**Kick-off: CNC bridge saw for stone worktops**

Our customers cut granite, marble and quartz slabs into worktops. They need a wet CNC bridge saw with a diamond blade and a tipping table. We plan on 60 machines a year, at a works cost of no more than 48,000 euros each.

**Work**
- Slabs measure up to 3.2 m by 2.0 m and weigh up to 900 kg.
- Straight rip and cross cuts must reach the whole slab. The saw must also cut 45 degree mitres in 30 mm stone, along and across, without the slab being turned.
- Customers own blades of 350 to 450 mm with a 50 mm bore. A 450 blade must cut 100 mm deep. A blade worn to 300 mm must still cut through a 30 mm slab.
- Feed is at least 5 m/min. Cuts are straight within 1 mm over 3 m.

**Loading**
- A crane sets the slab down on edge. The table must tip at least 75 degrees from flat with the full slab on it, within 35 seconds.

**Site**
- The saw stands on an ordinary shop floor without a foundation. The floor may be 15 mm out of level under the machine.
- The bay is 5.4 m deep from front to back, with everything swung out. The loading side is the front, and it must stay open to the crane.
- Clear height is 2.8 m.
- The complete machine weighs no more than 5.5 t.
- Everything near the blade lives in water and abrasive slurry, every shift.

**Supply and safety**
- The supply is 400 V, three phases, with a connected load of 24.5 kW. Shop water arrives at a G3/4 thread.
- Electrical equipment follows EN 60204-1. An emergency stop must brake the blade before its power is removed.

Processes and suppliers are open. Show me the layout with its alternatives, and tell me plainly where a target is missed or untested.

**Design reasoning**

**What the cut asks for**

By motor ratings, the connected load leaves 18.5 kW for the blade after two 1.5 kW feeds and a 3 kW pump. At 2900 rpm that is 61 Nm, with a peak of 120 Nm. On a blade worn to 300 mm the peak makes 120 / 0.15 = 800 N at the rim. This acts about a metre below the bridge, so twist matters more than strength. The other large load is the slab going over on its table.

**Which way the bridge runs**

The bridge spans the slab's long side and travels fore and aft. Turned the other way, the runways would need 3.68 m of stroke plus 1.1 m for saddle and folded bellows. With the pendant swinging 1.24 m ahead, that is 6.0 m in a 5.4 m bay, with a runway along the slab's long side. As chosen, the front is open between the legs.

The side beams run on behind the rear legs, so the bridge can park clear of the tipping table. Parked, about 1.8 t hangs 0.5 m behind the rear jack bolts. The other 3 t stands about 0.9 m before them, three times the moment needed.

**A frame without a foundation**

Legs and side beams are 200 x 200 x 10 tube and base beams 180 x 180 x 10, all S235, sawn and welded. Concrete filling would damp them, but adds about 1.5 t and takes the machine to 6.3 t. Eight soles stand on M24 jack bolts with 18 mm of lift left.

**A bridge that must not twist**

Carriage and head, about 525 kg, hang some 0.35 m before the middle of the bridge: 1.8 kNm. A closed iron box of about 240 by 275 mm, with 18 mm walls and a 28 mm front, lets the blade swing about 0.2 mm at mid-span, windows neglected. With an open back it would be dozens of times softer and miss the 1 mm target. So the bridge is sand cast with seven cored cells. The windows that let the cores out are only 100 mm wide.

**Seats poured, not planed**

Planing a 4.65 m casting and a welded frame over 5 m wide would eat into the cost target. Their rails, racks and saddles lie instead on 6 mm of steel-filled resin, poured against a levelled master. It takes up 4 mm of bow either way. Of the two castings only the short carriage is milled, on four sides.

**One motor for both sides**

Size 35 profile rails and module 3 helical racks are bought. A pinion of 24 teeth travels 240 mm a turn. Through a 60:1 worm at 1400 rpm, Y makes 5.6 m/min; X has 50:1 and makes 6.7. Y needs 800 N for the cut and 0.9 kN to accelerate 1.8 t at 0.5 m/s²; its drive is rated 3 kN. X needs about 1.1 kN and has 2 kN.

Two synchronised Y motors would add a gearbox and an inverter. One motor behind the bridge turns two equal 35 mm half shafts instead. An 800 N cut at one end winds that shaft 0.24 mm at the pinion. That lies along the cut, and skews the bridge by only 0.24 mm in 4.9 m.

**Lifting under a low ceiling**

Lift, swivel, mitre and table share one 80 bar power pack. Four electric drives with screws and brakes would cost more and dislike slurry. A lift cylinder above the raised slide would end at 2.40 + 0.62 = 3.02 m. It therefore lies between the two Z rails. Its 63/35 mm bore and rod pull 2155 mm² x 8 N/mm² = 17 kN against 3.4 kN of head. A load-holding valve sits on the cylinder, so no hose carries the head.

**Turning the blade, then locking it**

The blade stands 300 mm off the swivel axis, so 3 kN of feed twists the head with 900 Nm. The 40 mm swivel cylinder gives only 942 mm² x 8 N/mm² x 38 mm = 290 Nm. Rather than enlarge it, I let it only turn the head, and shoot a 20 mm index bolt into the crank at 0 and 90 degrees. At 114 mm radius the bolt takes 7.9 kN, or 25 N/mm². Two 32016 taper roller bearings carry the tilting load in one turned housing.

**Mitre, spindle and guard**

A 50 mm cylinder at 50 bar tilts the cradle with about 650 Nm at its weakest end; the 160 kg cradle needs about 110 Nm. Screw stops set 0 and 45 degrees. The blade sits directly on a bought saw motor, without a belt to keep dry. A low motor body leaves 225 - 95 = 130 mm of depth under a 450 blade.

**A table that passes its balance**

Slab and table, 1550 kg at 0.695 m from the hinge, need 10.6 kNm. Two 100 mm rams act 0.34 m from the hinge and could give 43 kNm at 80 bar; I rate them at 14 kNm. They take 9.5 l for the lift, which the 19 l/min pump delivers in 30 s. At 85 degrees the slab's centre lies 0.2 m before the hinge, so the rams then pull, with about 7 kN together, and are locked by valve. That valve sits at the power pack, so each ram has a hose-burst valve in both ports. With one on the cap side alone, a burst hose on the rod side would let table and slab lurch forward. Two folding stops carry the slab's edge. If 900 kg lands on one, 8.8 kN x 90 mm bends it with 113 N/mm²; its cover and welds have yet to be calculated. Pine slats take the kerfs and are cheap to replace.

**Processes at sixty a year**

No part earns a die. Tube is sawn, plate is plasma or laser cut, and the seats of slide and yoke are ground or bored after welding. The swivel shaft, pins and flanges are turned, and covers are bent from 2 mm sheet. The bridge pattern is parted behind the front wall, with 1.5 degrees of draft.

**Power, oil and water across five axes**

Cabinet and power pack stand on a shelf at the right legs. Lines pass through a Y chain, a tray behind the bridge and an X chain, then loop into the head cover. The spindle cable, water hose, mitre hoses and leads go down the 50 mm bore of the swivel shaft. Pleated bellows cover the X and Y rails, and a timed oiler feeds all blocks and pinions.

**Building it and getting back in**

The frame is welded and levelled, its shims poured and its rails fitted. The table is pinned on. The bridge gets its rails, carriage and Y drive; the saddles are dowelled, their gaps poured and bolted. Then it is lowered onto its blocks. The slide enters from below, and yoke, cradle and blade follow. The head cover comes off forward and leaves the cables in place.

**Check against the brief**

- Slab size and reach: met. Rip lines run from y -640 to 1670 and cross lines from x -1630 to 2050; the table spans y -355 to 1645 and x ±1600. Under a 900 kg slab the table's overhanging ends take 2.3 kNm, or 11 N/mm² in their three tubes.
- Mitres: met at 45 degrees along and across, though leaning one way only. A 360 blade reaches 56 mm straight down below the guard's water block once the nozzles are bent clear. Mitred rips stop about 35 mm short of the table's front edge with a 360 blade, and about 70 mm short with a 450.
- Depth: met, 113 mm with the nozzles as set and 130 mm with them bent clear. A 300 blade reaches 5 mm into the slats. A 450 blade clears the guard posts by only 5 mm. At 2900 rpm its rim runs at 68 m/s, so the inverter must be limited to the speed marked on each blade.
- Feed: met, 5.6 m/min on the slower axis. Straightness: not shown. On a rip, twist takes 0.2 of the 1 mm and play in the Y racks up to 0.3; the windows, rail errors and the head's own give must be added up before release, and a 3 m cut tested.
- Tipping: met, 85 degrees; 30 s by calculation.
- Floor: met, 18 mm of jacking. The tipped table passes only 15 mm above the floor, so a bump there must be ground off. A foot would be crushed there, so the controller moves the table only while a button on the pendant is held. That doesn't guard a second person, and here the design misses its need: before release the table must also wait until a light barrier across the front is clear, which still lets the crane in. The model doesn't have this barrier. Its distance from the table has to be worked out from the time that the loaded table takes to stop, with room for the operator outside it.
- Depth of bay: met, 4.87 m from the parked bridge's motor to the pendant with its arm straight out. Height: met, 2.49 m with the head up. Front: open, once the pendant is swung aside.
- Mass: 4.8 t estimated, to be weighed.
- Slurry: bellows, hoods and seals are in place; their life is to be tested. The Z rails have only their blocks' wipers and need a cover, and the spindle motor must be ordered to a stated IP rating.
- Supply: 400 V and the G3/4 water inlet are met, the load is missed. The motors alone give 18.5 + 3 + 3 = 24.5 kW at their shafts; their losses and 0.24 kW for the controls come on top. Either the spindle gets a smaller rating, or the buyer must be asked for a larger supply.
- Emergency stop: the 4.6 kJ of a 360 blade and its rotor, or about 7 kJ with a 450, go into a resistor in about 1 s, and the contactors open after 1.5 s; to be tested, as is the whole equipment to EN 60204-1.
- Cost: not costed, so the 48,000 euros are open until castings, drives and hydraulics are priced for sixty a year. Poured seats, one Y motor and shared hydraulics serve it.

The price of simple hydraulics is that the head locks only at 0 and 90 degrees, and the mitre is set only at 0 and 45.

design.py (build123d, millimetres) builds the pieces and their assembly, and ends with product, the parts list, where each made piece names the folder of its shop programs. Part 1 of 6:

FILE: design.py
"""Monoblock CNC bridge saw for stone: five axes, a spindle and a tipping table."""

import math
from collections import defaultdict
from contextlib import contextmanager

from build123d import *


X, Y, Z = Vector(1, 0, 0), Vector(0, 1, 0), Vector(0, 0, 1)
SIDES = (-1, 1)


def grid(xs, ys, zs):
    """Points at every x, y and z; each is a number or several."""
    xs, ys, zs = (v if isinstance(v, (tuple, list)) else (v,) for v in (xs, ys, zs))
    return [Vector(x, y, z) for x in xs for y in ys for z in zs]


def both(size):
    return -size, size


def row(count, pitch):
    return [(k - (count - 1) / 2) * pitch for k in range(count)]


def polar(radius, angle):
    return radius * math.cos(math.radians(angle)), radius * math.sin(math.radians(angle))


def circle_of(count, pcd, start=45):
    return [polar(pcd / 2, start + 360 * k / count) for k in range(count)]


# Metric threads: pitch, tap drill, clearance hole, counterbore.
PITCH = {3: 0.5, 4: 0.7, 5: 0.8, 6: 1, 8: 1.25, 10: 1.5, 12: 1.75, 16: 2, 20: 2.5, 24: 3}
CORE = {3: 2.5, 4: 3.3, 5: 4.2, 6: 5, 8: 6.8, 10: 8.5, 12: 10.2, 16: 14, 20: 17.5, 24: 21}
CLEAR = {3: 3.4, 4: 4.5, 5: 5.5, 6: 6.6, 8: 9, 10: 11, 12: 13.5, 16: 17.5, 24: 26}
SUNK, CLINCH = {8: 15, 10: 18, 12: 20}, {4: 5.4, 5: 6.4}  # counterbores, and holes for self-clinching nuts
CIRCLIPS = {20: (19, 1.2, 2.6, 4), 40: (37.5, 1.75, 4.4, 6)}  # DIN 471: groove, thickness, width at the back and at the ears
DOG_POINTS = {6: (4, 3.25), 8: (5.5, 4.3)}  # ISO 4028: diameter and length
VENT, OIL_HOLE = 6.6, 5.5
NIPPLE, GREASE_HOLE = 10, 4  # grease nipple DIN 71412, and the cross hole that it feeds
MILLED = 24  # plate, faced on both sides

HEAD_X, X_STROKE, X_MIDDLE = -170, 3680, -90
X_RANGE = tuple(X_MIDDLE + v - HEAD_X for v in both(X_STROKE / 2))
Y_RANGE, Z_RANGE = (-630, 1680), (-265, 100)
SWIVEL_RANGE, MITRE_RANGE, TABLE_RANGE = 90, 45, 85

# Frame
SIDE_X, LEG, LEG_WALL = 2520, 200, 10
INNER_X, OUTER_X = SIDE_X - LEG / 2, SIDE_X + LEG / 2
LEG_YS, FOOT_X = (100, 1660), 615
BAY = LEG_YS[1] - LEG_YS[0] - LEG
FLOOR_T, SOLE_Z, SOLE_T = 15, 20, 25
LEG_Z = SOLE_Z + SOLE_T
JACK_HOLES = grid(both(72), both(135), SOLE_T)
BASE, BASE_Z = 180, 220
BASE_TOP = BASE_Z + BASE
BEAM_Z, BEAM_ENDS = 1340, (-590, 2820)
BEAM_TOP = BEAM_Z + LEG
CAP_T, END_T = 15, 8
CAP_HOLES = grid(both(75), 0, 30) + grid(0, 0, 150)
END_BELLOWS_HOLES = grid(both(75), 0, 225)
HAUNCHES = {"front": (580, 210), "rear": (1050, 325)}  # length, depth at the leg
HAUNCH_W, HAUNCH_T, HAUNCH_TIP = 160, 8, 12
SILL, SILL_WALL, PANEL_X, PANEL_T = 100, 5, 2442, 3
RIB, RIB_WALL, RIB_YS = (20, 40), 2, (320, 1440)
GUSSET_T = 20
TYPE_PLATE, TYPE_PLATE_AT = (240, 110, 2), Vector(-2280, LEG_YS[0] - BASE / 2, 310)
TYPE_PLATE_HOLES = grid(row(5, 48), 0, -42)
SHELF, SHELF_WALL, SHELF_Z, SHELF_REACH = 80, 8, 300, 390
SHELF_YS, SHELF_XS = (150, 1610), (2680, 2960)

# Water kerb
KERB, KERB_LENGTH = (50, 170, 3), 2950
KERB_AT = Vector(135, -715, 0)
KERB_HOLE, KERB_HOLE_ZS, SPLICE, KERB_CORNER, KERB_CORNER_T = 40, (40, 130), 170, 130, 4

# Profile rail size 35 with flanged blocks (DIN 645), and helical rack module 3
RAIL_W, RAIL_H, RAIL_PITCH, RAIL_SUNK = 34, 29, 80, 12
RAIL_HOLES, RAIL_SCREW = {"X": 52, "Y": 37, "Z": 11}, {"X": 40, "Y": 35, "Z": 30}
RAIL_PIN, RAIL_PIN_OUT, RAIL_PINS = (10, 20), 6, (3, 400)  # dowels that the master Z rail lies against: count, pitch
# Bridge and frame are too long for the mill, so their seats are not planed: they are shims of steel-filled resin, poured against a levelled, ground master
SHIM, SHIM_SHOULDER, RACK_SHIM = 6, 5, 17  # each takes up 4 of bow or shrinkage either way
GUIDE_H, BLOCK_GRIP = 48, 18
BLOCK_HOLES = grid(both(31), both(41), GUIDE_H)
MODULE, TEETH, TOOTH_PITCH, BACKLASH = 3, 24, 10, 0.3
HELIX = math.degrees(math.acos(math.pi * MODULE / TOOTH_PITCH))
PINION_R = TEETH * TOOTH_PITCH / (2 * math.pi)
PINION_FACE, PINION_LENGTH, PINION_HUB, PINION_SCREW = 28, 48, 55, 38
RACK, RACK_HOLE, RACK_HOLE_Z, RACK_PITCH, RACK_SUNK = 29, 10, 9, 125, 9
RACK_HOLES = {"X": 30, "Y": 23}
PINION_RISE = RACK - MODULE + PINION_R
SHAFT, KEY, KEY_DEPTH, KEY_END = 35, (10, 8, 40), 5, 4  # key DIN 6885
PINION_BORE = SHAFT + 0.04  # F7, as the shaft is bright bar
STOP, STOP_STUD_Z, STOP_SUNK, BUFFER = (60, 32, 45), 24, 9, 20  # the screw heads lie nearly flush, as the block is the limit switch's target
STOP_HOLES = grid((25, 47), 0, 0)
SWITCH_LENGTH = 50

# Worm gearmotor size 075 and flange bearing UCF207
WORM_BOX, WORM_W, WORM_OFFSET, WORM_PCD, WORM_COLLAR, WORM_SCREW = 172, 112, 75, 115, 26, 18
UCF_HOLES, UCF_FOOT, UCF_SCREW = 92, 16, 38

# Y axis; under the bellows and hoods
PAD_X, PAD_W, PAD_LENGTH = 2460, 140, 3000
PAD_TOP, Y_RAIL_X, Y_STOP_X = BEAM_TOP + MILLED, 2515, 2584
SADDLE_Y, SADDLE_LENGTH, SADDLE_END_T, Y_BLOCKS = 695, 614, 8, both(220)
PAD_Y = SADDLE_Y + sum(Y_RANGE) / 2
Y_STOP = (Y_RANGE[1] - Y_RANGE[0]) / 2 + STOP[0] / 2 + BUFFER
Y_RACK_Z = BEAM_TOP + 1
CROSS_Y, CROSS_Z = 940, Y_RACK_Z + PINION_RISE
CROSS_END = PAD_X - (RACK - PINION_FACE) / 2
SADDLE_Z, WEB_X, WEB_T, SADDLE_OUT = PAD_TOP + GUIDE_H, 2330, 20, 2640
SADDLE_IN, SADDLE_HALF = WEB_X + WEB_T, SADDLE_LENGTH / 2 + SADDLE_END_T
SADDLE_SWITCHES, SADDLE_RIBS, RIB_T = both(65), both(140), 12
SADDLE_EDGE_HOLES = (10, 60)
HOOD_T, HOOD_EAVE, HOOD_TOP, HOOD_FLAT, HOOD_LIP = 2, 1690, 1785, 165, 1645
HOOD_HOLES, HOOD_HOLE_Z = (2420, 2600), 1662
EYE_X, EYE_Z, EYE_POST = 2575, 1735, 60
EYE, EYE_RING, EYE_COLLAR, EYE_SHANK = 24, (50, 90), 50, 36  # DIN 580: 1800 kg straight, 1290 kg at 45 degrees; the bridge with its head is 1700 kg on two
Y_BELLOWS, Y_BELLOWS_Z, Y_PLEAT, Y_PLEATS = 300, (1535, 1640), 25, {"front": 56, "rear": 42}
Y_BELLOWS_HOLES, BELLOWS_FRAME = grid(both(118), 0, 1560), 8
STEADY_YS, STEADY_Z, STEADY_T, STEADY_TOP = (75, 460), (1385, 1680), 8, 100
STEADY_HOLES, LOCK_BAR_HOLES = grid(0, 415, (1570, 1630)), grid(0, (120, 265, 410), 1402)

# Bridge and X axis; behind the bellows
SEAT_Y, GUIDE_Z, X_RAILS = 590, 1645, both(107)
BRIDGE_PARTING, BRIDGE_DEPTH = 34, 250
BRIDGE_BACK, BRIDGE_HALF = BRIDGE_DEPTH - SHIM, WEB_X - SHIM
BRIDGE_Z, BRIDGE_LIP, BRIDGE_WALL, BRIDGE_END = (-145, 130), 182, 18, 44
BRIDGE_DRAFT, BRIDGE_WINDOW = 1.5, 100
BRIDGE_BOSSES, BRIDGE_BOSS = (-2106, -1106, -106, 106, 1106, 2106), 56
BRIDGE_END_HOLES, BRIDGE_DOWELS, BRIDGE_DOWEL = grid(0, (60, 130, 200), (-95, 80)), grid(0, (60, 200), 30), (16, 50)
X_RACK_Z, X_PINION_X, X_BLOCKS, X_STRIKER, X_SWITCH = 1803, -60, both(140), 140, 184
X_STOP = X_STROKE / 2 + X_STRIKER + BUFFER
X_RACK_X, X_PINION_Z = X_MIDDLE + X_PINION_X, X_RACK_Z + PINION_RISE
BRACKET, BRACKET_T, BRACKET_Z, BRACKET_BOLT = (80, 180), 12, (1500, 1775), 50
BRACKET_XS = [x + BRACKET_BOLT for x in BRIDGE_BOSSES if x != BRIDGE_BOSSES[3]]
BRACKET_HOLE_ZS, BRACKET_Y = (1550, 1720), SEAT_Y + BRIDGE_DEPTH
X_BELLOWS_Y, X_BELLOWS_Z, X_PLEAT, X_PLEATS, X_CLOTH = (480, 868), (1478, 1885), 42, 52, 3
RUNNER, RUNNER_T, RUNNER_LENGTH, RUNNER_TOP = 35, 5, 4640, X_BELLOWS_Z[1] - X_PLEAT - X_CLOTH - 0.5
RUNNER_HOLES = grid([X_RACK_X + x for x in row(9, 4 * RACK_PITCH)], 0, -25)
RUNNER_HOLE = 8  # wide for M6, as the row is 4 m long
WEB_BELLOWS_HOLES = grid(0, 530, (1510, 1830)) + grid(0, 800, 1862)
CARRIAGE_BELLOWS_HOLES = grid(0, 495, 1495) + grid(0, 830, 1862)
BELLOWS_EAR_HOLES, BELLOWS_PLATE_T = grid(0, 527, (1900, 1925)), 4

# Cable chains and their trays
CHAIN_W, CHAIN_H, CHAIN_PITCH, CHAIN_HOLES, CHAIN_FOOT = 130, 60, 62, both(25), 4
CHAIN_R, CHAIN_ANCHOR_T, CHAIN_ANCHOR_HOLES = {"X": 115, "Y": 125}, 6.5, grid(both(16), 0, 20)
TRAY = (150, 40, 3)
X_CHAIN_Y, X_TRAY_ENDS, TRAY_HOLES = CROSS_Y, (-2200, 2200), both(40)
CHAIN_RISE = TRAY[2] + CHAIN_H / 2 + 0.5
X_CHAIN_Z = BRACKET_Z[1] + CHAIN_RISE
X_CHAIN_FIXED, X_CHAIN_LOOP, X_CHAIN_MOVING, MAST_TOP = -270, -1490, -470, 2170
Y_CHAIN_X, Y_TRAY_Z, Y_TRAY_ENDS, TRAY_ARM, TRAY_ARM_YS = 2760, 1505, (-220, 1500), 40, (-150, 700, 1420)
Y_CHAIN_Z = Y_TRAY_Z + CHAIN_RISE
Y_CHAIN_FIXED, Y_CHAIN_LOOP, Y_CHAIN_MOVING, CHAIN_BRACKET_T, TRAY_ARM_REACH = 1345, 215, 760, 6, 300

# Carriage and Z axis
CARRIAGE_Y, CARRIAGE_W, CARRIAGE_Z, CARRIAGE_WEB, CARRIAGE_BAR = SEAT_Y - GUIDE_H, 400, (-165, 365), 30, 72
Z_RAILS, Z_BLOCKS, Z_RAIL_Z = both(105), (0, 295), 1860
X_SCREW_GRIP, Z_SCREW_GRIP = 18, 58
LIFT_BLOCK, LIFT_FOOT, LIFT_Z, LIFT_BORE, LIFT_ROD, LIFT_PISTON, LIFT_GLAND = 80, 100, 1650, 63, 35, 40, 100
LIFT_VALVE, LIFT_PORTS, LIFT_SENSOR = 40, both(15), (34, 45)
LIFT_Y = CARRIAGE_Y - CARRIAGE_WEB - LIFT_BLOCK / 2
LIFT_HOLES = grid(both(25), 0, (15, 85))
MOTOR_SPACER, MOTOR_PLATE_T, MOTOR_SPACER_X = (40, 100, 110), 12, 178
MOTOR_BOLT_ZS, MOTOR_PLATE_Y = (1870, 1946), CARRIAGE_Y + MOTOR_SPACER[1]
MAST_X, MAST_T, MAST_HOLES = (60, 160), 6, grid((80, 140), 0, (1880, 1935))
VALVE_AT, VALVE_HOLES = Vector(110, 770, MAST_TOP), grid(both(30), both(78), 0)
VALVES, VALVE_W = 4, 34
METER, METER_AT, METER_HOLES = (90, 20, 30), Vector(36, 0, 305), grid(both(38), 0, 0)
HEAD_BOX_AT, BOX_HOLES = Vector(110, MOTOR_PLATE_Y + MOTOR_PLATE_T + MAST_T, 2060), grid(0, both(66), 0)
SWITCH_PLATE_HOLES, Z_SWITCH_ZS, SWITCH_PLATE_T = grid(0, 527, (1965, 1992)), (1885, 1925), 6

# Slide and head cover
SLIDE_Y = CARRIAGE_Y - CARRIAGE_BAR - GUIDE_H
SLIDE_FACE, SLIDE_W, SLIDE_Z = SLIDE_Y - MILLED, 326, (1412, 2300)
LIFT_LUG, LIFT_LUG_Z, SLIDE_CHEEK_X, SLIDE_CHEEK_T = (80, 78, 40), 1440, 141, 12
COVER_T, COVER_Y, COVER_Z, COVER_BEVEL = 2, 130, (1410, 2390), 30
COVER_W = SLIDE_W + 2 * COVER_T
COVER_HOLE_Y, COVER_HOLE_ZS = SLIDE_Y - MILLED / 2, (1700, 2000, 2275)
COVER_SEAM, SEAM_STRIP, SEAM_HOLE_Y = COVER_Y + 28, (6, 30, 660), COVER_Y + 20
POD_X, POD_YS, POD_Z, POD_WINDOW_Y, POD_WINDOW_Z = 230, (COVER_Y, 396), (1603, 1650), COVER_Y + 22, 1628
SLOT, SLOT_AT = (150, 76), Vector(-COVER_W / 2, 45, 1900)
DOG_ROD, DOG_ROD_X, DOG_POST_ZS, DOG_ZS, DOG, DOG_POST = 12, 183, (1670, 2220), (1785, 2165), (30, 16), 20

# Swivel: two taper roller bearings 32016 and a seal 100 x 130 x 12
SWIVEL_Y, SWIVEL_Z, NECK, SWIVEL_BORE = 290, 1375, 140, 50
TAPER_BORE, TAPER_OUT, TAPER_W, SEAL_BORE, SEAL_OUT, SEAL_W = 80, 125, 29, 100, 130, 12
HOUSING_D, HOUSING_H, HOUSING_PCD, HOUSING_SPIGOT, NECK_PCD = 180, 90, 160, 138, 108
HOUSING_Z = SLIDE_Z[0] + MILLED
DECK_Z, DECK_T, LOCK_NUT, CRANK_T, CRANK_SEAT = HOUSING_Z + HOUSING_H, 12, 15, 20, 70
CRANK_Z, CRANK_R, CRANK_EDGE, CRANK_W, CRANK_SECTOR = DECK_Z + LOCK_NUT, 60, 24, 104, 137
CRANK_KEY, CRANK_KEYSEAT, CRANK_KEY_DEPTH = (18, 11, CRANK_T), (18, 11, CRANK_T + 18), 6
EYE_PIN, EYE_ROOM, ANCHOR_POST, ANCHOR_SPIGOT, DECK_RIB, DECK_RIB_END = 20, 25, 32, 16, (12, 40), Vector(-80, -54, 0)
EYE_RISE, CRANK_COLLAR = 14, 30  # the cylinder lies above the crank
SWIVEL_ANCHOR, INDEX, INDEX_R, INDEX_HOLES, SWIVEL_SWITCH = Vector(-205, -120, 0), (56, 29.6, 28), 108, both(13), (110, 16)
# The index bolt stands under the deck, and its spring shoots it into either of two bushes DIN 179 in the crank
BOLT, BOLT_R, BOLT_STROKE, BOLT_BUSH, BOLT_NOSE = 20, 114, 18, 30, 32
BOLT_BODY, BOLT_FLANGE, BOLT_HOLES = (44, 70), (90, 10), grid(both(34), 0, 0)

# Hydraulic cylinders with eyes at both ends
CYLINDERS = {
    "table": dict(bore=100, rod=50, tube=115, stroke=610, closed=913, eye=80, pin=40, width=56, neck=60, cap=25, piston=60, gland=50, ports=Y),
    "swivel": dict(bore=40, rod=20, tube=50, stroke=88, closed=187, eye=36, pin=EYE_PIN, width=24, neck=18, cap=10, piston=18, gland=22, ports=Z),
    "mitre": dict(bore=50, rod=25, tube=60, stroke=92, closed=221, eye=34, pin=16, width=28, neck=34, cap=12, piston=20, gland=25, ports=Y, piped=26),
}

# Yoke and cradle, as y and z from the mitre axis; behind the guard
MITRE_Z, YOKE_W, YOKE_YS, CHEEK_T, APRON_T, APRON_Z = 1165, 330, (-200, 110), 20, 10, 1272
YOKE_UNDER = SWIVEL_Z - MILLED - MITRE_Z
CHEEK_X, EAR_T, EAR_X, FINGER = YOKE_W / 2 - CHEEK_T, 25, 116.5, 40
PIVOT_PCD, PIVOT_FLANGE, HOSE_HOLE, HOSE_HOLE_D = 62, (80, 10), (-120, 50), 48
YOKE_DRAINS = grid(both(120), (-120, 80), 0)
MITRE_ANCHOR, MITRE_PIN, MITRE_LUG_X, MITRE_LUG_T, MITRE_LUG_GAP = Vector(0, -165, 147), Vector(0, 130, 50), 52, 20, 30
MITRE_STOP, MITRE_STOP_R, MITRE_STOP_GAP, MITRE_SWITCH_R, MITRE_SWITCH_LAP = (20, 30, 32), 125, 20, 85, 2
CRADLE_YS, CRADLE_T, MOTOR_HOLES = (-90, 170), 20, grid(both(90), (-65, 55), 0)

# Spindle, blade and guard, from the middle of the blade; the arbor is 50
BLADE_Y, BLADE_Z, BLADE_D, BLADE_T, SEGMENTS = -10, 1015, 360, 2.4, 24
ARBOR, ARBOR_THREAD, ARBOR_KEY, ARBOR_KEY_DEPTH, FLANGE_D, FLANGE_T = 50, 36, (14, 9, 28), 5.5, 180, 20
MOTOR_W, MOTOR_BELOW, MOTOR_ABOVE, MOTOR_YS, NOSE_Y, NOSE_PCD = 220, 95, 115, (80, 520), 39, 130
GUARD_R, GUARD_DROP, GUARD_RIM_T, GUARD_BACK_T, GUARD_FRONT_T, POST = 255, 38, 3, 4, 2, (20, 66)
GUARD_BACK_Y = NOSE_Y - GUARD_BACK_T
GUARD_FRONT_Y = GUARD_BACK_Y - POST[1]
GUARD_MID_Y = GUARD_BACK_Y - POST[1] / 2
GUARD_POSTS = [Vector(x, 0, z) for x, z in (polar(240, angle) for angle in (-3, 90, 183))]
RIM_HOLES = grid(0, (GUARD_MID_Y - 14, GUARD_MID_Y + 14), -22)
WATER_BLOCK, NOZZLE_YS, NOZZLE_Z = (30, 110, 60), (GUARD_MID_Y - 17, GUARD_MID_Y + 17), -56
# The laser shines in the plane of the blade; the water valve and its hoses lie behind that plane
WATER_VALVE_AT, LASER_AT, FITTING_HOLES = Vector(273, NOSE_Y, 140), Vector(215, GUARD_BACK_Y, 205), grid(0, 0, both(10))
WATER_AXIS = 24

# Table
TABLE, TABLE_Y, TABLE_Z = (3200, 2000), -355, 410
TABLE_TUBE, TABLE_WALL, BEARER = (80, 120), 6, 120
TABLE_DRAIN, TABLE_DRAIN_XS = 11, both(1400)  # they let the saw water out of the table's hollow rim
TABLE_MID = TABLE_Y + TABLE[1] / 2
SLAT, SLAT_PAIRS, SLAT_PITCH, SLAT_SUNK = (114, 75), 12, 270, 45
SLAT_XS = [x + s * (SLAT[0] + 1) / 2 for x in row(SLAT_PAIRS, SLAT_PITCH) for s in SIDES]
SLAT_Z, SLAT_HOLE_YS = TABLE_Z + TABLE_TUBE[1], both((TABLE[1] - TABLE_TUBE[0]) / 2)
HINGE, RAM_FOOT, RAM_HEAD = Vector(0, -50, 360), Vector(0, 320, 110), Vector(0, 1200, 365)
PIN, LUG_T, LUG_GAP, LUG_R, TABLE_LUG_T, HINGE_PLATE_T = 40, 20, 58, 42, 50, 10
PIN_HEAD, PIN_KEEPER, PIN_PLAY = (72, 8), 30, 0.3  # the lugs are welded on a line bar, which holds them to 0.2
BUSH_OUT, BUSH_LENGTH, BUSH_FLANGE = 50, 25, (60, 3)
SLAB_STOP_X, SLAB_STOP, SLAB_STOP_GAP, SLAB_STOP_BOX, SLAB_STOP_COVER = 760, (290, 70, 24.5), 25, (-85, 60, 60), 15
SLAB_STOP_RANGE = 100  # past upright, so that its weight keeps it there
BEAM_SLEEVE = (24, 17, 75)  # the pivot's nut clamps the beam's outer wall alone
TABLE_SWITCH, TABLE_BRACKET, TABLE_BRACKET_Z = Vector((TABLE[0] - TABLE_TUBE[0]) / 2, 1535, TABLE_Z - 2), (40, 60, 8), 396  # sees the table lying on its pads
SLAB, SLAB_Y, KERF, KERF_DEPTH = (3040, 1330, 30), 110, 6, 26
CUT, MITRE_CUT = {"y": 500, "z": -225}, {"x": 1450, "z": -108}

# Cabinet, from the middle of its front lower edge
CABINET, CABINET_T, CABINET_PLATE, CABINET_RETURN = (380, 380, 1100), 2, 3, 20
CABINET_AT = Vector(sum(SHELF_XS) / 2, 135, SHELF_Z + SHELF)
CABINET_FEET = grid([x - CABINET_AT.X for x in SHELF_XS], (100, 260), 0)
DOOR_X, DOOR_Z, DOOR_DEPTH = (-182, 158), (20, 1080), 20
DOOR_HINGE, DOOR_HINGE_ZS, DOOR_HINGE_HOLES = Vector(164, -30, 0), (90, 820), both(20)
DOOR_HINGE_XS = (140, 177)
ISOLATOR_AT, DOOR_LAMP_AT, DOOR_LOCK_AT = Vector(75, 0, 510), Vector(55, 0, 185), Vector(-135, 0, 550)
LOUVRE, LOUVRE_AT, LOUVRE_CUTOUT, LOUVRE_HOLES = (130, 80), Vector(42, 0, 768), (100, 60), grid(both(58), 0, 0)
MOUNT = (280, 1000, 5)
MOUNT_Y = CABINET[1] - CABINET_T - POST[1] - MOUNT[2]
MOUNT_POSTS = grid(both(125), 0, (70, 1030))
INVERTERS = {"spindle": (175, 187, 300), "feed": (72, 143, 142)}
INVERTER_AT = {"spindle": grid(-50, 0, 850), "feed": grid(95, 0, (770, 930))}
RESISTOR, RESISTOR_AT, RESISTOR_HOLES = (200, 20, 40), Vector(0, 0, 1026), grid(both(92), 0, 0)
DIN_LENGTH, DIN_ZS, DIN_HOLES = 270, (600, 440, 150), both(125)  # top-hat rail 35 x 7.5, EN 60715
SWITCHGEAR = {"Breaker": (54, 70, 85), "Contactor": (55, 130, 114), "Pump starter": (45, 97, 97), "Power supply": (50, 110, 125),
              "PLC": (150, 75, 90), "Safety relay": (23, 114, 99), "Feed breaker": (54, 70, 85), "Supply breaker": (18, 70, 85), "Terminal strip": (170, 45, 55),
              "Mains terminals": (60, 48, 60)}
BOARD, BOARD_AT, BOARD_HOLES, BOARD_STANDOFF = (160, 90, 2.4), Vector(0, 0, 295), grid(both(74), both(39), 0), 10
BOARD_EDGE, BOARD_SUPPLY_X, BOARD_COIL_XS, PIN_PITCH = BOARD[1] / 2 - 7, 58, [x - 8 for x in row(9, 13)], 5.08  # its terminals
ENTRY, ENTRY_HOLES, ENTRY_CABLES = (200, 60, 15), grid(both(90), 0, 0), grid(row(4, 40), 0, 0)
ENTRY_AT = {"floor": Pos(0, 215, 0), "roof": Pos(150, 215, 0) * Rot(0, 0, 90)}
CONDUIT_AT, GLAND, ISOLATOR_DEPTH = Vector(-65, 0, 790), 40, 62
FAN_Y, FAN_ZS, FAN, FAN_CUTOUT, FAN_HOLES, FAN_BODY = 170, (250, 930), 255, 224, 238, (176, 105)
EARTH_STUD, EARTH_AT = 16, {"plate": Vector(-115, MOUNT_Y, 250), "floor": Vector(-140, 150, CABINET_PLATE), "door": Vector(110, CABINET_T - DOOR_DEPTH, 390), "frame": Vector(-60, SHELF_YS[0] + SHELF / 2 - CABINET_AT.Y, -SHELF / 2)}
PACK_AT, PACK_HOLES = Vector(CABINET_AT.X, 1000, SHELF_Z + SHELF), grid([x - CABINET_AT.X for x in SHELF_XS], both(265), 0)  # power pack
WATER_INLET_AT, WATER_INLET_HOLES = Vector(SHELF_XS[0], 1460, SHELF_Z + SHELF), grid(0, both(45), 0)

# Pendant and its arm; however it is turned, it hangs before the foremost reach of the head
ARM_POST, ARM_DROP, ARM_Z, ARM_TUBE, ARM_WALL = Vector(2705, -530, 0), Vector(1790, -1040, 0), 1880, 60, 4
ELBOW_R, ELBOW_D, ELBOW_SOCKET = 40, 76, 50
SOCKET_D, SOCKET_Z, SOCKET_SEAT, SOCKET_SCREW, SOCKET_RIBS = 80, (1400, 1530), 20, 70, (1420, 1500)
ARM_NOTCH, ARM_STOP = 14, 8
PLUNGER, PLUNGER_THREAD, PLUNGER_STROKE, ARM_STEP = 8, (16, 1.5, 9), 8, 40
ARM_SWING = 180 - 2 * math.degrees(math.asin(ARM_STOP / (ARM_TUBE - 2 * ARM_WALL)))
PENDANT, PENDANT_TOP, PENDANT_TURN = (390, 140, 376), 1600, -40
PENDANT_BAR, PENDANT_WALL, PENDANT_CORNER, PENDANT_PANEL_T = 30, 2, 45, 3
PANEL_HOLES = grid(both(157), 0, both(150))
COUPLING, COUPLING_HOLES, COUPLING_GRIP, COUPLING_SWING, COUPLING_TOOTH = (90, 50), grid(both(27), both(27), 0), 26, 300, 30
SLEEVE, PENDANT_CABLE_HOLE = (12, 6.4, 30), 48
HANDLE, HANDLE_D, HANDLE_R = (250, 42), 14, 22
SCREEN, SCREEN_AT, SCREEN_HOLES = (186, 140), Vector(44, 0, 53), grid(both(86), 0, both(63))
BUTTON_HOLE = 22.5  # IEC 60947-5-1
LAMPS, JOYSTICK = grid((-124, -76), 0, 44), Vector(-100, 0, -16)
*BUTTONS, STOP_BUTTON = grid(row(6, 50), 0, -73) + grid(row(6, 50), 0, -120)


# Features that many pieces share

def along(point, way):
    return Location(Plane(origin=point, z_dir=way))


def frame_of(origin, x_dir, z_dir):
    return Location(Plane(origin, x_dir=x_dir, z_dir=z_dir))


def turned_by(at, way):
    return (at * Pos(way)).position - at.position


def block(xs, ys, zs, mode=Mode.ADD):
    with Locations((sum(xs) / 2, sum(ys) / 2, sum(zs) / 2)):
        Box(abs(xs[1] - xs[0]), abs(ys[1] - ys[0]), abs(zs[1] - zs[0]), mode=mode)


def boss(points, way, d, length, mode=Mode.ADD):
    with Locations(*[along(p, way) for p in points]):
        Cylinder(d / 2, length, align=(Align.CENTER, Align.CENTER, Align.MIN), mode=mode)


def drill(points, way, d, depth):
    boss(points, way, d, depth, Mode.SUBTRACT)


def stepped_holes(points, way, wide, step, narrow, depth):
    tool = Solid.revolve(turned([(0, 0), (wide / 2, 0), (wide / 2, step), (narrow / 2, step), (narrow / 2, depth), (0, depth)]), 360, Axis.Z)
    with Locations(*[along(p, way) for p in points]):
        add(tool, mode=Mode.SUBTRACT)


def tap(points, way, m, depth):
    """A blind tapped hole, with its core drilled three pitches deeper."""
    stepped_holes(points, way, m, depth, CORE[m], depth + math.ceil(3 * PITCH[m]))


def counterbore(points, way, m, depth, sunk):
    stepped_holes(points, way, SUNK[m], sunk, CLEAR[m], depth)


def moved(points, x=0, y=0, z=0):
    return [Vector(p) + Vector(x, y, z) for p in points]


def path(points, close=False):
    """Lines through (u, v) or (u, v, corner radius)."""
    corners, turns = [Vector(p[0], p[1]) for p in points], []
    for k, (corner, p) in enumerate(zip(corners, points)):
        radius = p[2] if len(p) > 2 else 0
        back, on = ((corners[j % len(corners)] - corner).normalized() for j in (k - 1, k + 1))
        half = math.radians(back.get_angle(on)) / 2
        reach = radius / math.tan(half) if radius else 0
        middle = corner + (back + on).normalized() * (radius / math.sin(half) - radius) if radius else None
        turns.append((corner + back * reach, middle, corner + on * reach))
    edges = []
    for k, (start, middle, end) in enumerate(turns):
        if middle is not None:
            edges.append(Edge.make_three_point_arc(start, middle, end))
        following = turns[(k + 1) % len(turns)][0]
        if (close or k + 1 < len(turns)) and (following - end).length > 1e-6:
            edges.append(Edge.make_line(end, following))
    return Wire(edges)


def outline(plane, points):
    return plane * Face(path(points, close=True))


def rounded(plane, w, h, r):
    with BuildSketch(plane) as sketch:
        RectangleRounded(w, h, r)
    return sketch.sketch


def tube(plane, w, h, wall):
    """Hollow section to EN 10219."""
    with BuildSketch(plane) as sketch:
        RectangleRounded(w, h, 2 * wall)
        RectangleRounded(w - 2 * wall, h - 2 * wall, wall, mode=Mode.SUBTRACT)
    return sketch.sketch


def channel(plane, w, h, wall):
    """Open toward +v, its back on the u axis."""
    return outline(plane, [(-w / 2, 0), (w / 2, 0), (w / 2, h), (w / 2 - wall, h), (w / 2 - wall, wall), (wall - w / 2, wall), (wall - w / 2, h), (-w / 2, h)])


def bent(plane, points, t, r):
    """Section of a bent sheet: one face runs through the points, the metal lies to its left."""
    corners = [Vector(p) for p in points]
    normals = [(b - a).normalized().rotate(Axis.Z, 90) for a, b in zip(corners, corners[1:])]
    near, far = [], []
    for corner, n, m in zip(corners, normals[:1] + normals, normals + normals[-1:]):
        turn, other = n.cross(m).Z, corner + (n + m) * (t / (1 + n.dot(m)))
        radii = (r + t, r) if turn > 1e-9 else (r, r + t) if turn < -1e-9 else (0, 0)
        near.append((corner.X, corner.Y, radii[0]))
        far.append((other.X, other.Y, radii[1]))
    return outline(plane, near + far[::-1])


def lug(plane, points, r):
    """A plate through the points, anticlockwise, that closes round the origin with radius r."""
    def touch(p, way):
        return polar(r, math.degrees(math.atan2(p[1], p[0]) + way * math.acos(r / math.hypot(p[0], p[1]))))
    with BuildSketch(plane) as sketch:
        add(outline(Plane.XY, [touch(points[0], -1), *points, touch(points[-1], 1)]))
        Circle(r)
    return sketch.sketch


def turned(points):
    """Half section of a round piece, as (radius, z)."""
    return outline(Plane.XZ, points)


def hexagon(z, across):
    with BuildSketch(Plane.XY.offset(z)) as sketch:
        RegularPolygon(across / 2, 6, major_radius=False)
    return sketch.sketch


def slot(plane, length, width):
    with BuildSketch(plane) as sketch:
        SlotOverall(length, width) if length > width else Circle(width / 2)
    return sketch.sketch


def keyseat(radius, z, key, depth, side=1):
    """A keyseat on the +x or -x side of a shaft along z."""
    extrude(slot(Plane((side * (radius - depth), 0, z), x_dir=Z, z_dir=X), key[2], key[0]), 2 * depth, dir=X * side, mode=Mode.SUBTRACT)


def keyway_top(radius, key, depth):
    return radius - depth + key[1] + 0.3


def keyway(radius, zs, key, depth, side=1):
    block((0, side * keyway_top(radius, key, depth)), both(key[0] / 2), zs, Mode.SUBTRACT)


def grease_way(top, z, radius):
    """From a nipple in a pin's head, down its axis and out at z."""
    stepped_holes([(0, 0, top)], -Z, NIPPLE, 10, CORE[NIPPLE], top - z + 6)
    drill([(0, 0, z)], Y, GREASE_HOLE, radius)


# Frame

def make_floor_plate():
    with BuildPart() as part:
        extrude(rounded(Plane.XY, 300, 370, 8), FLOOR_T)
    return part.part


def make_sole():
    with BuildPart() as part:
        extrude(rounded(Plane.XY, 210, 330, 10), SOLE_T)
        drill(JACK_HOLES, -Z, 24, SOLE_T)
        drill([(0, 0, 0)], Z, 20, SOLE_T)  # vents and drains the tube above
    return part.part


def make_leg():
    with BuildPart() as part:
        extrude(tube(Plane.XY, LEG, LEG, LEG_WALL), BEAM_Z - LEG_Z)
    return part.part


def make_foot():
    with BuildPart() as part:
        extrude(tube(Plane.XY, BASE, BASE, LEG_WALL), BASE_Z - LEG_Z)
    return part.part


def make_base_beam():
    with BuildPart() as part:
        extrude(tube(Plane.YZ, BASE, BASE, LEG_WALL), INNER_X, both=True)
        drill(moved(TYPE_PLATE_HOLES, TYPE_PLATE_AT.X, -BASE / 2, TYPE_PLATE_AT.Z - BASE_Z - BASE / 2), Y, 6, LEG_WALL)
        drill([(0, 0, -BASE / 2)], Z, VENT, LEG_WALL)
    return part.part


def make_side_beam():
    length = BEAM_ENDS[1] - BEAM_ENDS[0]
    with BuildPart() as part:
        extrude(tube(Plane.XZ, LEG, LEG, LEG_WALL), length, dir=Y)
        drill([(0, LEG_YS[0] - BEAM_ENDS[0], -LEG / 2)], Z, VENT, LEG_WALL)
    return part.part


def make_beam_cap():
    size = LEG - 2 * LEG_WALL
    with BuildPart() as part:
        extrude(rounded(Plane((0, 0, LEG / 2), x_dir=X, z_dir=-Y), size, size, LEG_WALL), CAP_T, dir=Y)
        drill(CAP_HOLES, Y, 10, CAP_T)
    return part.part


def make_end_plate():
    half = [(LEG / 2, 0, 5), (LEG / 2, 125, 10), (Y_BELLOWS / 2, Y_BELLOWS_Z[0] - BEAM_Z, 10), (Y_BELLOWS / 2, Y_BELLOWS_Z[1] - BEAM_Z, 5)]
    with BuildPart() as part:
        extrude(outline(Plane.XZ, half + [(-x, z, r) for x, z, r in half[::-1]]), END_T, dir=-Y)
        drill(CAP_HOLES, -Y, CLEAR[10], END_T)
        drill(END_BELLOWS_HOLES, -Y, CLEAR[8], END_T)
    return part.part


def make_haunch(end):
    length, depth = HAUNCHES[end]
    with BuildPart() as part:
        extrude(outline(Plane.YZ, [(0, 0), (-length, 0), (-length, -HAUNCH_TIP), (0, -depth)]), HAUNCH_T, dir=X)
    return part.part


def make_soffit(end):
    length, depth = HAUNCHES[end]
    with BuildPart() as part:
        block(both(HAUNCH_W / 2), (-round(math.hypot(length, depth - HAUNCH_TIP)), -3), (0, HAUNCH_T))
    return part.part


def make_sill():
    with BuildPart() as part:
        extrude(tube(Plane.XZ, SILL, SILL, SILL_WALL), BAY / 2, both=True)
        drill([(0, 0, -SILL / 2)], Z, VENT, SILL_WALL)
    return part.part


def make_splash_panel():
    with BuildPart() as part:
        block(both(PANEL_T / 2), both(BAY / 2), (0, BEAM_Z - BASE_TOP))
    return part.part


def make_panel_rib():
    with BuildPart() as part:
        extrude(tube(Plane.XY, *RIB, RIB_WALL), BEAM_Z - BASE_TOP)
    return part.part


def make_gusset():
    with BuildPart() as part:
        extrude(outline(Plane.XZ, [(0, 0), (0, 200), (-105, 200, 20), (-260, 15), (-260, 0)]), GUSSET_T / 2, both=True)
    return part.part


def make_type_plate():
    with BuildPart() as part:
        extrude(rounded(Plane.XZ, *TYPE_PLATE[:2], 4), TYPE_PLATE[2], dir=-Y)
        drill(TYPE_PLATE_HOLES, -Y, CLEAR[6], TYPE_PLATE[2])
    return part.part


def make_shelf_arm():
    with BuildPart() as part:
        extrude(tube(Plane.YZ, SHELF, SHELF, SHELF_WALL), SHELF_REACH)
    return part.part


def make_shelf_rail():
    start = SHELF_YS[0] + SHELF / 2
    ys = sorted({CABINET_AT.Y + p.Y for p in CABINET_FEET} | {PACK_AT.Y + p.Y for p in PACK_HOLES} | {WATER_INLET_AT.Y + p.Y for p in WATER_INLET_HOLES})
    with BuildPart() as part:
        extrude(tube(Plane.XZ, SHELF, SHELF, SHELF_WALL), SHELF_YS[1] - SHELF / 2 - start, dir=Y)
        drill(grid(0, [y - start for y in ys], SHELF / 2), -Z, 8, SHELF_WALL)
    return part.part


def make_kerb():
    flange, height, wall = KERB
    with BuildPart() as part:
        extrude(channel(Plane((0, 0, height / 2), x_dir=Z, z_dir=-X), height, flange, wall), KERB_LENGTH / 2, both=True)
        drill(grid(both(KERB_LENGTH / 2 - KERB_HOLE), 0, KERB_HOLE_ZS), Y, CLEAR[8], wall)
    return part.part


def make_kerb_splice():
    with BuildPart() as part:
        block(both(SPLICE / 2), (-KERB_CORNER_T, 0), (0, KERB[1]))
        drill(grid(both(KERB_HOLE), 0, KERB_HOLE_ZS), -Y, CLEAR[8], KERB_CORNER_T)
    return part.part


def make_kerb_corner():
    with BuildPart() as part:
        extrude(bent(Plane.XY, [(KERB_CORNER, 0), (-KERB_CORNER_T, 0), (-KERB_CORNER_T, KERB_CORNER)], KERB_CORNER_T, KERB_CORNER_T), KERB[1], dir=Z)
        drill(grid(KERB_HOLE, 0, KERB_HOLE_ZS), -Y, CLEAR[8], KERB_CORNER_T)
        drill(grid(-KERB_CORNER_T, KERB[0] + KERB_HOLE, KERB_HOLE_ZS), -X, CLEAR[8], KERB_CORNER_T)
    return part.part


# Table

def make_hinge_plate():
    with BuildPart() as part:
        block(both(BASE / 2), (-HINGE_PLATE_T, 0), (0, BASE_TOP - LEG_Z))
    return part.part


def pin_lug(points, radius, thickness, hole, keeper=False):
    with BuildPart() as part:
        extrude(lug(Plane.YZ, points, radius), thickness / 2, both=True)
        drill([(-thickness / 2, 0, 0)], X, hole, thickness)
        if keeper:
            drill([(-thickness / 2, 0, PIN_KEEPER)], X, 6, thickness)
    return part.part


def make_hinge_lug():
    back = LEG_YS[0] - BASE / 2 - HINGE_PLATE_T - HINGE.Y
    return pin_lug([(back, -70), (back, 32)], LUG_R, LUG_T, PIN, keeper=True)


def make_ram_foot_lug():
    back = LEG_YS[0] + BASE / 2 - RAM_FOOT.Y
    return pin_lug([(back, LUG_R), (back, -55)], LUG_R, LUG_T, PIN, keeper=True)


def make_ram_head_lug():
    return pin_lug([(90, TABLE_Z - RAM_HEAD.Z), (-90, TABLE_Z - RAM_HEAD.Z)], LUG_R, LUG_T, PIN, keeper=True)


def make_table_lug():
    return pin_lug([(45, TABLE_Z - HINGE.Z), (-130, TABLE_Z - HINGE.Z)], 45, TABLE_LUG_T, BUSH_OUT)


def make_bush():
    """Its bore closes by 0.05 as it is pressed in."""
    inner, outer, (flange, t) = (PIN + 0.1) / 2, (BUSH_OUT + 0.06) / 2, BUSH_FLANGE
    end = 1 - BUSH_LENGTH
    with BuildPart() as part:
        revolve(turned([(inner + 0.5, t), (flange / 2, t), (flange / 2, 0), (outer, 0), (outer, end + 1), (outer - 0.5, end), (inner, end), (inner, t - 0.5)]))
    return part.part


def make_hinge_pin():
    """Its groove takes a circlip DIN 471 40, and a screw through its head keeps it from turning."""
    r, groove, grip, (head, t) = (PIN - PIN_PLAY) / 2, CIRCLIPS[PIN][0] / 2, LUG_GAP + 2 * LUG_T + 0.5, PIN_HEAD
    with BuildPart() as part:
        revolve(turned([(0, t), (head / 2 - 1, t), (head / 2, t - 1), (head / 2, 0), (r, 0), (r, -grip), (groove, -grip), (groove, -grip - 2), (r, -grip - 2), (r, -grip - 5), (r - 1, -grip - 6), (0, -grip - 6)]))
        drill([(PIN_KEEPER, 0, t)], -Z, CLEAR[6], t)
        grease_way(t, -LUG_T - LUG_GAP / 2, r)
    return part.part


def make_grease_nipple():
    with BuildPart() as part:
        revolve(turned([(0, -5.5), (NIPPLE / 2, -5.5), (NIPPLE / 2, 0), (4, 0), (4, 5), (2.4, 7), (3.25, 10), (2, 12.5), (0, 12.5)]))
        extrude(hexagon(0, 11), 4)
    return part.part


def make_circlip(d):
    groove, t, back, ear = CIRCLIPS[d]
    with BuildPart() as part:
        boss([(0, back / 4, 0)], Z, groove + 1.5 * back, t)
        block(both(1.3 * ear), (-groove / 2 - ear, 0), (0, t))
        drill([(0, 0, 0)], Z, groove, t)
        block(both(ear / 4), (-d, 0), (0, t), Mode.SUBTRACT)
        drill(grid(both(0.75 * ear), -(groove + ear) / 2, 0), Z, 0.45 * ear, t)
    return part.part


def make_rest_pad():
    with BuildPart() as part:
        block(both(70), both(25), (0, TABLE_Z - BASE_TOP))
    return part.part


def angle_bar(length, leg, t):
    """Along x, with its corner on the axis."""
    extrude(outline(Plane.YZ, [(0, 0), (leg, 0), (leg, t), (t, t), (t, leg), (0, leg)]), length / 2, both=True)


def make_table_bracket():
    with BuildPart() as part:
        angle_bar(*TABLE_BRACKET)
        drill([(0, LEG_YS[1] - BASE / 2 - TABLE_SWITCH.Y, 0)], Z, 12, TABLE_BRACKET[2])
    return part.part


def mitred_tube(length):
    """A side of the table, its outer face toward -y."""
    half = TABLE_TUBE[0] / 2
    extrude(tube(Plane.YZ, *TABLE_TUBE, TABLE_WALL), length / 2, both=True)
    extrude(outline(Plane.XY, [(-length / 2 - 1, -half - 1), (length / 2 + 1, -half - 1), (length / 2 - 2 * half - 1, half + 1), (2 * half + 1 - length / 2, half + 1)]),
            TABLE_TUBE[1], both=True, mode=Mode.INTERSECT)


def make_table_beam():
    with BuildPart() as part:
        mitred_tube(TABLE[0])
        drill(grid(SLAT_XS, 0, TABLE_TUBE[1] / 2), -Z, 6, TABLE_WALL)
        drill(grid(TABLE_DRAIN_XS, 0, -TABLE_TUBE[1] / 2), Z, TABLE_DRAIN, TABLE_WALL)
        stepped_holes(grid(both(SLAB_STOP_X), TABLE_TUBE[0] / 2, 0), -Y, BEAM_SLEEVE[0] + 1, TABLE_WALL, CLEAR[16], TABLE_TUBE[0])
    return part.part


def make_table_end():
    with BuildPart() as part:
        mitred_tube(TABLE[1])
    return part.part


def make_table_bearer():
    with BuildPart() as part:
        extrude(tube(Plane.XZ, BEARER, BEARER, TABLE_WALL), TABLE[1] / 2 - TABLE_TUBE[0], both=True)
        drill([(0, 0, -BEARER / 2)], Z, VENT, TABLE_WALL)
    return part.part


def make_table_tie(length):
    with BuildPart() as part:
        extrude(tube(Plane.YZ, *TABLE_TUBE, TABLE_WALL), length / 2, both=True)
        drill([(0, 0, -TABLE_TUBE[1] / 2)], Z, VENT, TABLE_WALL)
    return part.part


def make_middle_tie():
    return make_table_tie(2 * FOOT_X - BEARER)


def make_outer_tie():
    return make_table_tie(TABLE[0] / 2 - TABLE_TUBE[0] - FOOT_X - BEARER / 2)


def make_slat():
    with BuildPart() as part:
        block(both(SLAT[0] / 2), both(TABLE[1] / 2), (0, SLAT[1]))
        drill(grid(0, SLAT_HOLE_YS, SLAT[1]), -Z, 8, SLAT[1])
        drill(grid(0, SLAT_HOLE_YS, SLAT[1]), -Z, 24, SLAT_SUNK)
    return part.part


def make_slab_stop_seat():
    """The slab stop lies on its lower leg and leans on the upright one."""
    (inner, outer, top), half, lean = SLAB_STOP_BOX, SLAB_STOP[1] / 2, math.radians(SLAB_STOP_RANGE - 90)
    head, heel = ((half + z * math.sin(lean)) / math.cos(lean) for z in (top, -half))
    with BuildPart() as part:
        extrude(outline(Plane.XZ, [(inner, -top), (outer, -top), (outer, top), (head, top), (heel, -half, 10), (inner, -half)]), SLAB_STOP_GAP / 2, both=True)
    return part.part


def make_slab_stop_cover():
    inner, outer, top = SLAB_STOP_BOX
    with BuildPart() as part:
        extrude(outline(Plane.XZ, [(inner, -top, 5), (outer, -top, 5), (outer, top, 5), (inner, top, 5)]), SLAB_STOP_COVER / 2, both=True)
        drill([(0, -SLAB_STOP_COVER / 2, 0)], Y, CLEAR[16], SLAB_STOP_COVER)
    return part.part


def make_slab_stop():
    """It fills the gap between the beam and its cover, so that the slab cannot cock it."""
    length, width, t = SLAB_STOP
    r = width / 2
    with BuildPart() as part:
        extrude(outline(Plane.XZ, [(r, -r, r), (r, r, r), (-length, r, 15), (-length, -r, 15)]), t / 2, both=True)
        drill([(0, -t / 2, 0)], Y, 16.5, t)
    return part.part


def make_slab():
    """With the kerfs of a straight cut and a mitre"""
    half, depth, top = SLAB[0] / 2, SLAB[1], SLAB[2]
    blade = Pos(HEAD_X + MITRE_CUT["x"], 0, MITRE_Z + MITRE_CUT["z"] - SLAT_Z - SLAT[1]) * Rot(0, 0, SWIVEL_RANGE) * Rot(MITRE_RANGE, 0, 0) * Pos(0, BLADE_Y - SWIVEL_Y, BLADE_Z - MITRE_Z)
    with BuildPart() as part:
        extrude(outline(Plane.XY, [(-1160, 0), (half, 0), (half, depth), (-half, depth), (-half, 250), (-1230, 200)]), top, dir=Z)
        block(both(half), [BLADE_Y + CUT["y"] - SLAB_Y + v for v in both(KERF / 2)], (top - KERF_DEPTH, top), Mode.SUBTRACT)
        with Locations(blade):
            Box(2 * depth, KERF, BLADE_D + 2, mode=Mode.SUBTRACT)
    return part.part


def make_barrel(use):
    """A cylinder's barrel along x, its eye at the origin and its G3/8 ports at one side."""
    c = CYLINDERS[use]
    floor = c["neck"] + c["cap"]
    room = c["piston"] + c["stroke"]
    ports = ports_of(use)
    with BuildPart() as part:
        boss([(0, -c["width"] / 2, 0)], Y, c["eye"], c["width"])
        block((0, c["neck"]), both(c["width"] / 2), both(c["eye"] * 0.4))
        boss([(c["neck"], 0, 0)], X, c["tube"], c["cap"] + room + c["gland"])
        boss(ports, -c["ports"], 20, 14)
        if "piped" in c:
            boss([(ports[1].X - 10, 0, 0)], X, c["tube"] + 16, 20)
            boss([(ports[1].X, 0, -c["tube"] / 2 - 3)], X, 9, room - c["piped"])
        drill([(floor, 0, 0)], X, c["bore"], room)
        drill([(floor + room, 0, 0)], X, c["rod"] + 0.1, c["gland"])
        drill([(0, -c["width"] / 2, 0)], Y, c["pin"] + 0.05, c["width"])
        drill(ports, -c["ports"], 6, 12)
    return part.part


def ports_of(use):
    """A piped cylinder has both beside its cap, and a pipe along the barrel to the rod's end."""
    c = CYLINDERS[use]
    first = c["neck"] + c["cap"] + 4
    return [X * x + c["ports"] * (c["tube"] / 2 + 10) for x in (first, first + c.get("piped", c["piston"] + c["stroke"] - 8))]


def make_rod(use):
    c = CYLINDERS[use]
    length = c["closed"] - c["neck"] - c["cap"]
    with BuildPart() as part:
        boss([(0, -c["width"] / 2, 0)], Y, c["eye"], c["width"])
        boss([(0, 0, 0)], -X, c["rod"], length)
        boss([(-length, 0, 0)], X, c["bore"] - 0.1, c["piston"])
        drill([(0, -c["tube"] / 2, 0)], Y, c["pin"] + 0.05, c["tube"])
    return part.part


# Guides and rack drives, shared by the axes

def rail_section(play):
    half = [(RAIL_W / 2 + play, -play), (RAIL_W / 2 + play, 9), (12 + play, 14), (12 + play, 17), (RAIL_W / 2 + play, 22), (RAIL_W / 2 + play, 26), (14, RAIL_H + play)]
    return outline(Plane.YZ, half + [(-y, z) for y, z in half[::-1]])


def rail_holes(axis, z=0):
    return grid(row(RAIL_HOLES[axis], RAIL_PITCH), 0, z)


def rail_pins():
    """On the rail's seat, along its -y side."""
    return grid(row(*RAIL_PINS), -(RAIL_W + RAIL_PIN[0]) / 2, 0)


def rail_length(axis):
    return (RAIL_HOLES[axis] - 1) * RAIL_PITCH + 40


def make_rail(axis):
    with BuildPart() as part:
        extrude(rail_section(0), rail_length(axis) / 2, both=True)
        counterbore(rail_holes(axis, RAIL_H), -Z, 8, RAIL_H, RAIL_SUNK)
    return part.part


def make_rail_shim(axis):
    """The rail is pushed against its shoulder."""
    edge, outer = RAIL_W / 2, RAIL_W / 2 + SHIM_SHOULDER
    with BuildPart() as part:
        extrude(outline(Plane.YZ, [(outer, -SHIM), (outer, 0), (-edge, 0), (-edge, SHIM_SHOULDER), (-outer, SHIM_SHOULDER), (-outer, -SHIM)]), rail_length(axis) / 2, both=True)
        drill(rail_holes(axis), -Z, CLEAR[8], SHIM)
    return part.part


def make_guide_block():
    with BuildPart() as part:
        block(both(56), both(35), (7.5, GUIDE_H - 2))
        block(both(40), both(50), (GUIDE_H - BLOCK_GRIP, GUIDE_H))
        extrude(rail_section(0.05), 56, both=True, mode=Mode.SUBTRACT)
        drill(BLOCK_HOLES, -Z, 10, BLOCK_GRIP)
    return part.part


def rack_holes(axis, y=0):
    return grid(row(RACK_HOLES[axis], RACK_PITCH), y, RACK_HOLE_Z)

def make_rack(axis):
    """Right-hand helical rack, with a gap between two teeth at its middle."""
    half = RACK_HOLES[axis] * RACK_PITCH // (2 * TOOTH_PITCH)
    flank = math.tan(math.radians(20)) / math.cos(math.radians(HELIX))
    top, root, lean = TOOTH_PITCH / 4 + MODULE * flank, TOOTH_PITCH / 4 - 1.25 * MODULE * flank, math.tan(math.radians(HELIX))
    gap = [(-top, RACK), (-root, RACK - 2.25 * MODULE), (root, RACK - 2.25 * MODULE), (top, RACK)]
    teeth = [(k * TOOTH_PITCH + x, z) for k in range(-half, half + 1) for x, z in gap][2:-2]
    side = Plane((-lean * RACK / 2, -RACK / 2, 0), x_dir=X, z_dir=-Y)
    with BuildPart() as part:
        extrude(outline(side, [(teeth[0][0], 0), *teeth, (teeth[-1][0], 0)]), RACK * math.hypot(1, lean), dir=(lean, 1, 0))
        stepped_holes(rack_holes(axis, -RACK / 2), Y, SUNK[8], RACK_SUNK, RACK_HOLE, RACK)
    return part.part


def make_rack_shim(axis):
    with BuildPart() as part:
        block(both((RACK_HOLES[axis] - 0.5) * RACK_PITCH / 2), (RACK / 2, RACK / 2 + SHIM), (0, RACK_SHIM))
        drill(rack_holes(axis, RACK / 2), Y, CLEAR[8], SHIM)
    return part.part


def make_pinion():
    """Left-hand helical, with a tooth on +x at the middle of its face."""
    pressure = math.atan(math.tan(math.radians(20)) / math.cos(math.radians(HELIX)))
    base, tip, root = PINION_R * math.cos(pressure), PINION_R + MODULE, PINION_R - 1.25 * MODULE
    twist = math.degrees(PINION_FACE * math.tan(math.radians(HELIX)) / PINION_R)

    def half_tooth(radius):
        angle = math.acos(base / max(radius, base))
        return math.degrees((TOOTH_PITCH / 2 - BACKLASH) / (2 * PINION_R) + math.tan(pressure) - pressure - math.tan(angle) + angle)

    radii = [base + (tip - base) * (k / 5) ** 1.5 for k in range(6)]
    step = 360 / TEETH
    with BuildLine() as tooth:
        Line(polar(root, -half_tooth(root)), polar(base, -half_tooth(base)))
        Spline([polar(r, -half_tooth(r)) for r in radii])
        ThreePointArc(polar(tip, -half_tooth(tip)), (tip, 0), polar(tip, half_tooth(tip)))
        Spline([polar(r, half_tooth(r)) for r in radii[::-1]])
        Line(polar(base, half_tooth(base)), polar(root, half_tooth(root)))
        ThreePointArc(polar(root, half_tooth(root)), polar(root, step / 2), polar(root, step - half_tooth(root)))
    teeth = Wire([edge.rotate(Axis.Z, twist / 2 + k * step) for k in range(TEETH) for edge in tooth.edges()])
    with BuildPart() as part:
        add(Solid.extrude_linear_with_rotation(Face(teeth), (0, 0, 0), (0, 0, PINION_FACE), -twist))
        boss([(0, 0, PINION_FACE)], Z, PINION_HUB, PINION_LENGTH - PINION_FACE)
        drill([(0, 0, 0)], Z, PINION_BORE, PINION_LENGTH)
        keyway(SHAFT / 2, (0, PINION_LENGTH), KEY, KEY_DEPTH)
        drill([(0, 0, PINION_SCREW)], Y, 8, PINION_HUB / 2)
    return part.part


def keyseats(length):
    return KEY_END + KEY[2] / 2, length - KEY_END - KEY[2] / 2


def dog_depth(m):
    return math.floor(DOG_POINTS[m][1])


def make_drive_shaft(length, wheel_screw):
    """Bright bar h9. The dog points of the pinion's and the worm wheel's set screws stand in its holes, and carry the thrust of the helix."""
    with BuildPart() as part:
        boss([(0, 0, 0)], Z, SHAFT, length)
        for z in keyseats(length):
            keyseat(SHAFT / 2, z, KEY, KEY_DEPTH)
        for m, z in ((8, PINION_SCREW), (6, wheel_screw)):
            drill([(0, SHAFT / 2, z)], -Y, DOG_POINTS[m][0] + 0.1, dog_depth(m))
    return part.part


CROSS_SHAFT = CROSS_END - 0.5
X_SHAFT_Y = SEAT_Y - (RACK + PINION_FACE) / 2
X_SHAFT = 230
WHEEL_SCREW = {"Y": CROSS_END - WORM_W / 2 - WORM_SCREW, "X": MOTOR_PLATE_Y + MOTOR_PLATE_T - WORM_SCREW - X_SHAFT_Y}


def make_key(size):
    with BuildPart() as part:
        extrude(slot(Plane((0, 0, 0), x_dir=Z, z_dir=X), size[2], size[0]), size[1], dir=X)
    return part.part


def make_crank_key():
    width, height, length = CRANK_KEY
    with BuildPart() as part:
        block((0, height), both(width / 2), both(length / 2))
    return part.part


def make_stop_block():
    """Along +x from its front face, which takes a buffer or strikes one"""
    length, width, height = STOP
    with BuildPart() as part:
        block((0, length), both(width / 2), (0, height))
        counterbore(moved(STOP_HOLES, z=height), -Z, 8, height, STOP_SUNK)
        tap([(0, 0, STOP_STUD_Z)], X, 8, 12)
    return part.part


def make_stop_shim():
    with BuildPart() as part:
        block((0, STOP[0]), both(STOP[1] / 2), (-SHIM, 0))
        drill(STOP_HOLES, -Z, CLEAR[8], SHIM)
    return part.part


def make_buffer():
    with BuildPart() as part:
        revolve(turned([(0, BUFFER), (15, BUFFER, 4), (15, 0), (4, 0), (4, -10), (0, -10)]))
    return part.part


def make_proximity_switch():
    """Its face is at the origin and looks toward -z."""
    with BuildPart() as part:
        revolve(turned([(0, 0), (6, 0), (6, SWITCH_LENGTH - 10), (5, SWITCH_LENGTH - 10), (5, SWITCH_LENGTH), (0, SWITCH_LENGTH)]))
    return part.part


WORM_HOLES = [Vector(x, y, 0) for start in (0, 45) for x, y in circle_of(4, WORM_PCD, start)]


def make_gearmotor():
    """Worm box about z, seated on z = 0; motor, brake and encoder toward +y."""
    half, axis = WORM_BOX / 2, Vector(WORM_OFFSET, 0, WORM_W / 2)
    with BuildPart() as part:
        extrude(outline(Plane.XY, [(-half, -half, 20), (119, -half, 12), (119, half, 12), (-half, half, 20)]), WORM_W, dir=Z)
        for y, d, length in ((half, 90, 24), (half + 24, 140, 14), (half + 38, 150, 200), (half + 238, 172, 75), (half + 313, 60, 28)):
            boss([axis + Y * y], Y, d, length)
        with Locations(along(axis + Y * (half + 140), Y)), PolarLocations(78, 16):
            Box(14, 4, 180)
        block((WORM_OFFSET - 45, WORM_OFFSET + 45), (half + 70, half + 160), (WORM_W, WORM_W + 68))
        drill([(0, 0, 0)], Z, 50.1, WORM_W)
        drill([(0, 0, 31)], Z, 124, WORM_W - 62)
        drill(WORM_HOLES, Z, 8, 16)
    return part.part


WORM_SCREWS = [(Z * -WORM_SCREW, Y), (Z * (WORM_W + WORM_SCREW), -Y)]


def make_worm_wheel():
    with BuildPart() as part:
        boss([(0, 0, -WORM_COLLAR)], Z, 50, WORM_W + 2 * WORM_COLLAR)
        boss([(0, 0, 31.1)], Z, 120, WORM_W - 62.2)
        drill([(0, 0, -WORM_COLLAR)], Z, SHAFT + 0.04, WORM_W + 2 * WORM_COLLAR)
        keyway(SHAFT / 2, (-WORM_COLLAR, WORM_W + WORM_COLLAR), KEY, KEY_DEPTH)
        for point, way in WORM_SCREWS:
            drill([point], way, 6, 25)
    return part.part


UCF_POINTS = grid(both(UCF_HOLES / 2), both(UCF_HOLES / 2), 0)


def make_bearing_housing():
    with BuildPart() as part:
        extrude(rounded(Plane.XY, 117, 117, 12), UCF_FOOT)
        revolve(turned([(0, UCF_FOOT), (46, UCF_FOOT), (43, 32), (0, 32)]))
        drill([(0, 0, 0)], Z, 49, 32)
        drill([(0, 0, 10)], Z, 60.1, 18)
        drill(UCF_POINTS, Z, 14, UCF_FOOT)
    return part.part


def make_bearing_insert():
    with BuildPart() as part:
        boss([(0, 0, 2)], Z, 48, 42)
        boss([(0, 0, 10.05)], Z, 60, 17.9)
        drill([(0, 0, 0)], Z, SHAFT + 0.02, 44)
        drill([(0, 0, UCF_SCREW)], Y, 6, 24)
    return part.part


# Y axis: each of the saddle pieces has its own origin

def y_stops():
    """Places of the two stop blocks on the rail pad."""
    return [Pos(Y_STOP_X - PAD_X, s * Y_STOP, MILLED) * Rot(0, 0, s * 90) for s in SIDES]


def make_rail_pad():
    """From the face that the rack lies on."""
    with BuildPart() as part:
        block((SHIM, SHIM + PAD_W), both(PAD_LENGTH / 2), (0, MILLED - SHIM))
        drill([(Y_RAIL_X - PAD_X, p.X, 0) for p in rail_holes("Y")], Z, 8, MILLED)
        drill([(at * Pos(p)).position for at in y_stops() for p in STOP_HOLES], -Z, 8, MILLED)
        tap([(SHIM, p.X, p.Z + Y_RACK_Z - BEAM_TOP) for p in rack_holes("Y")], X, 8, 22)
    return part.part
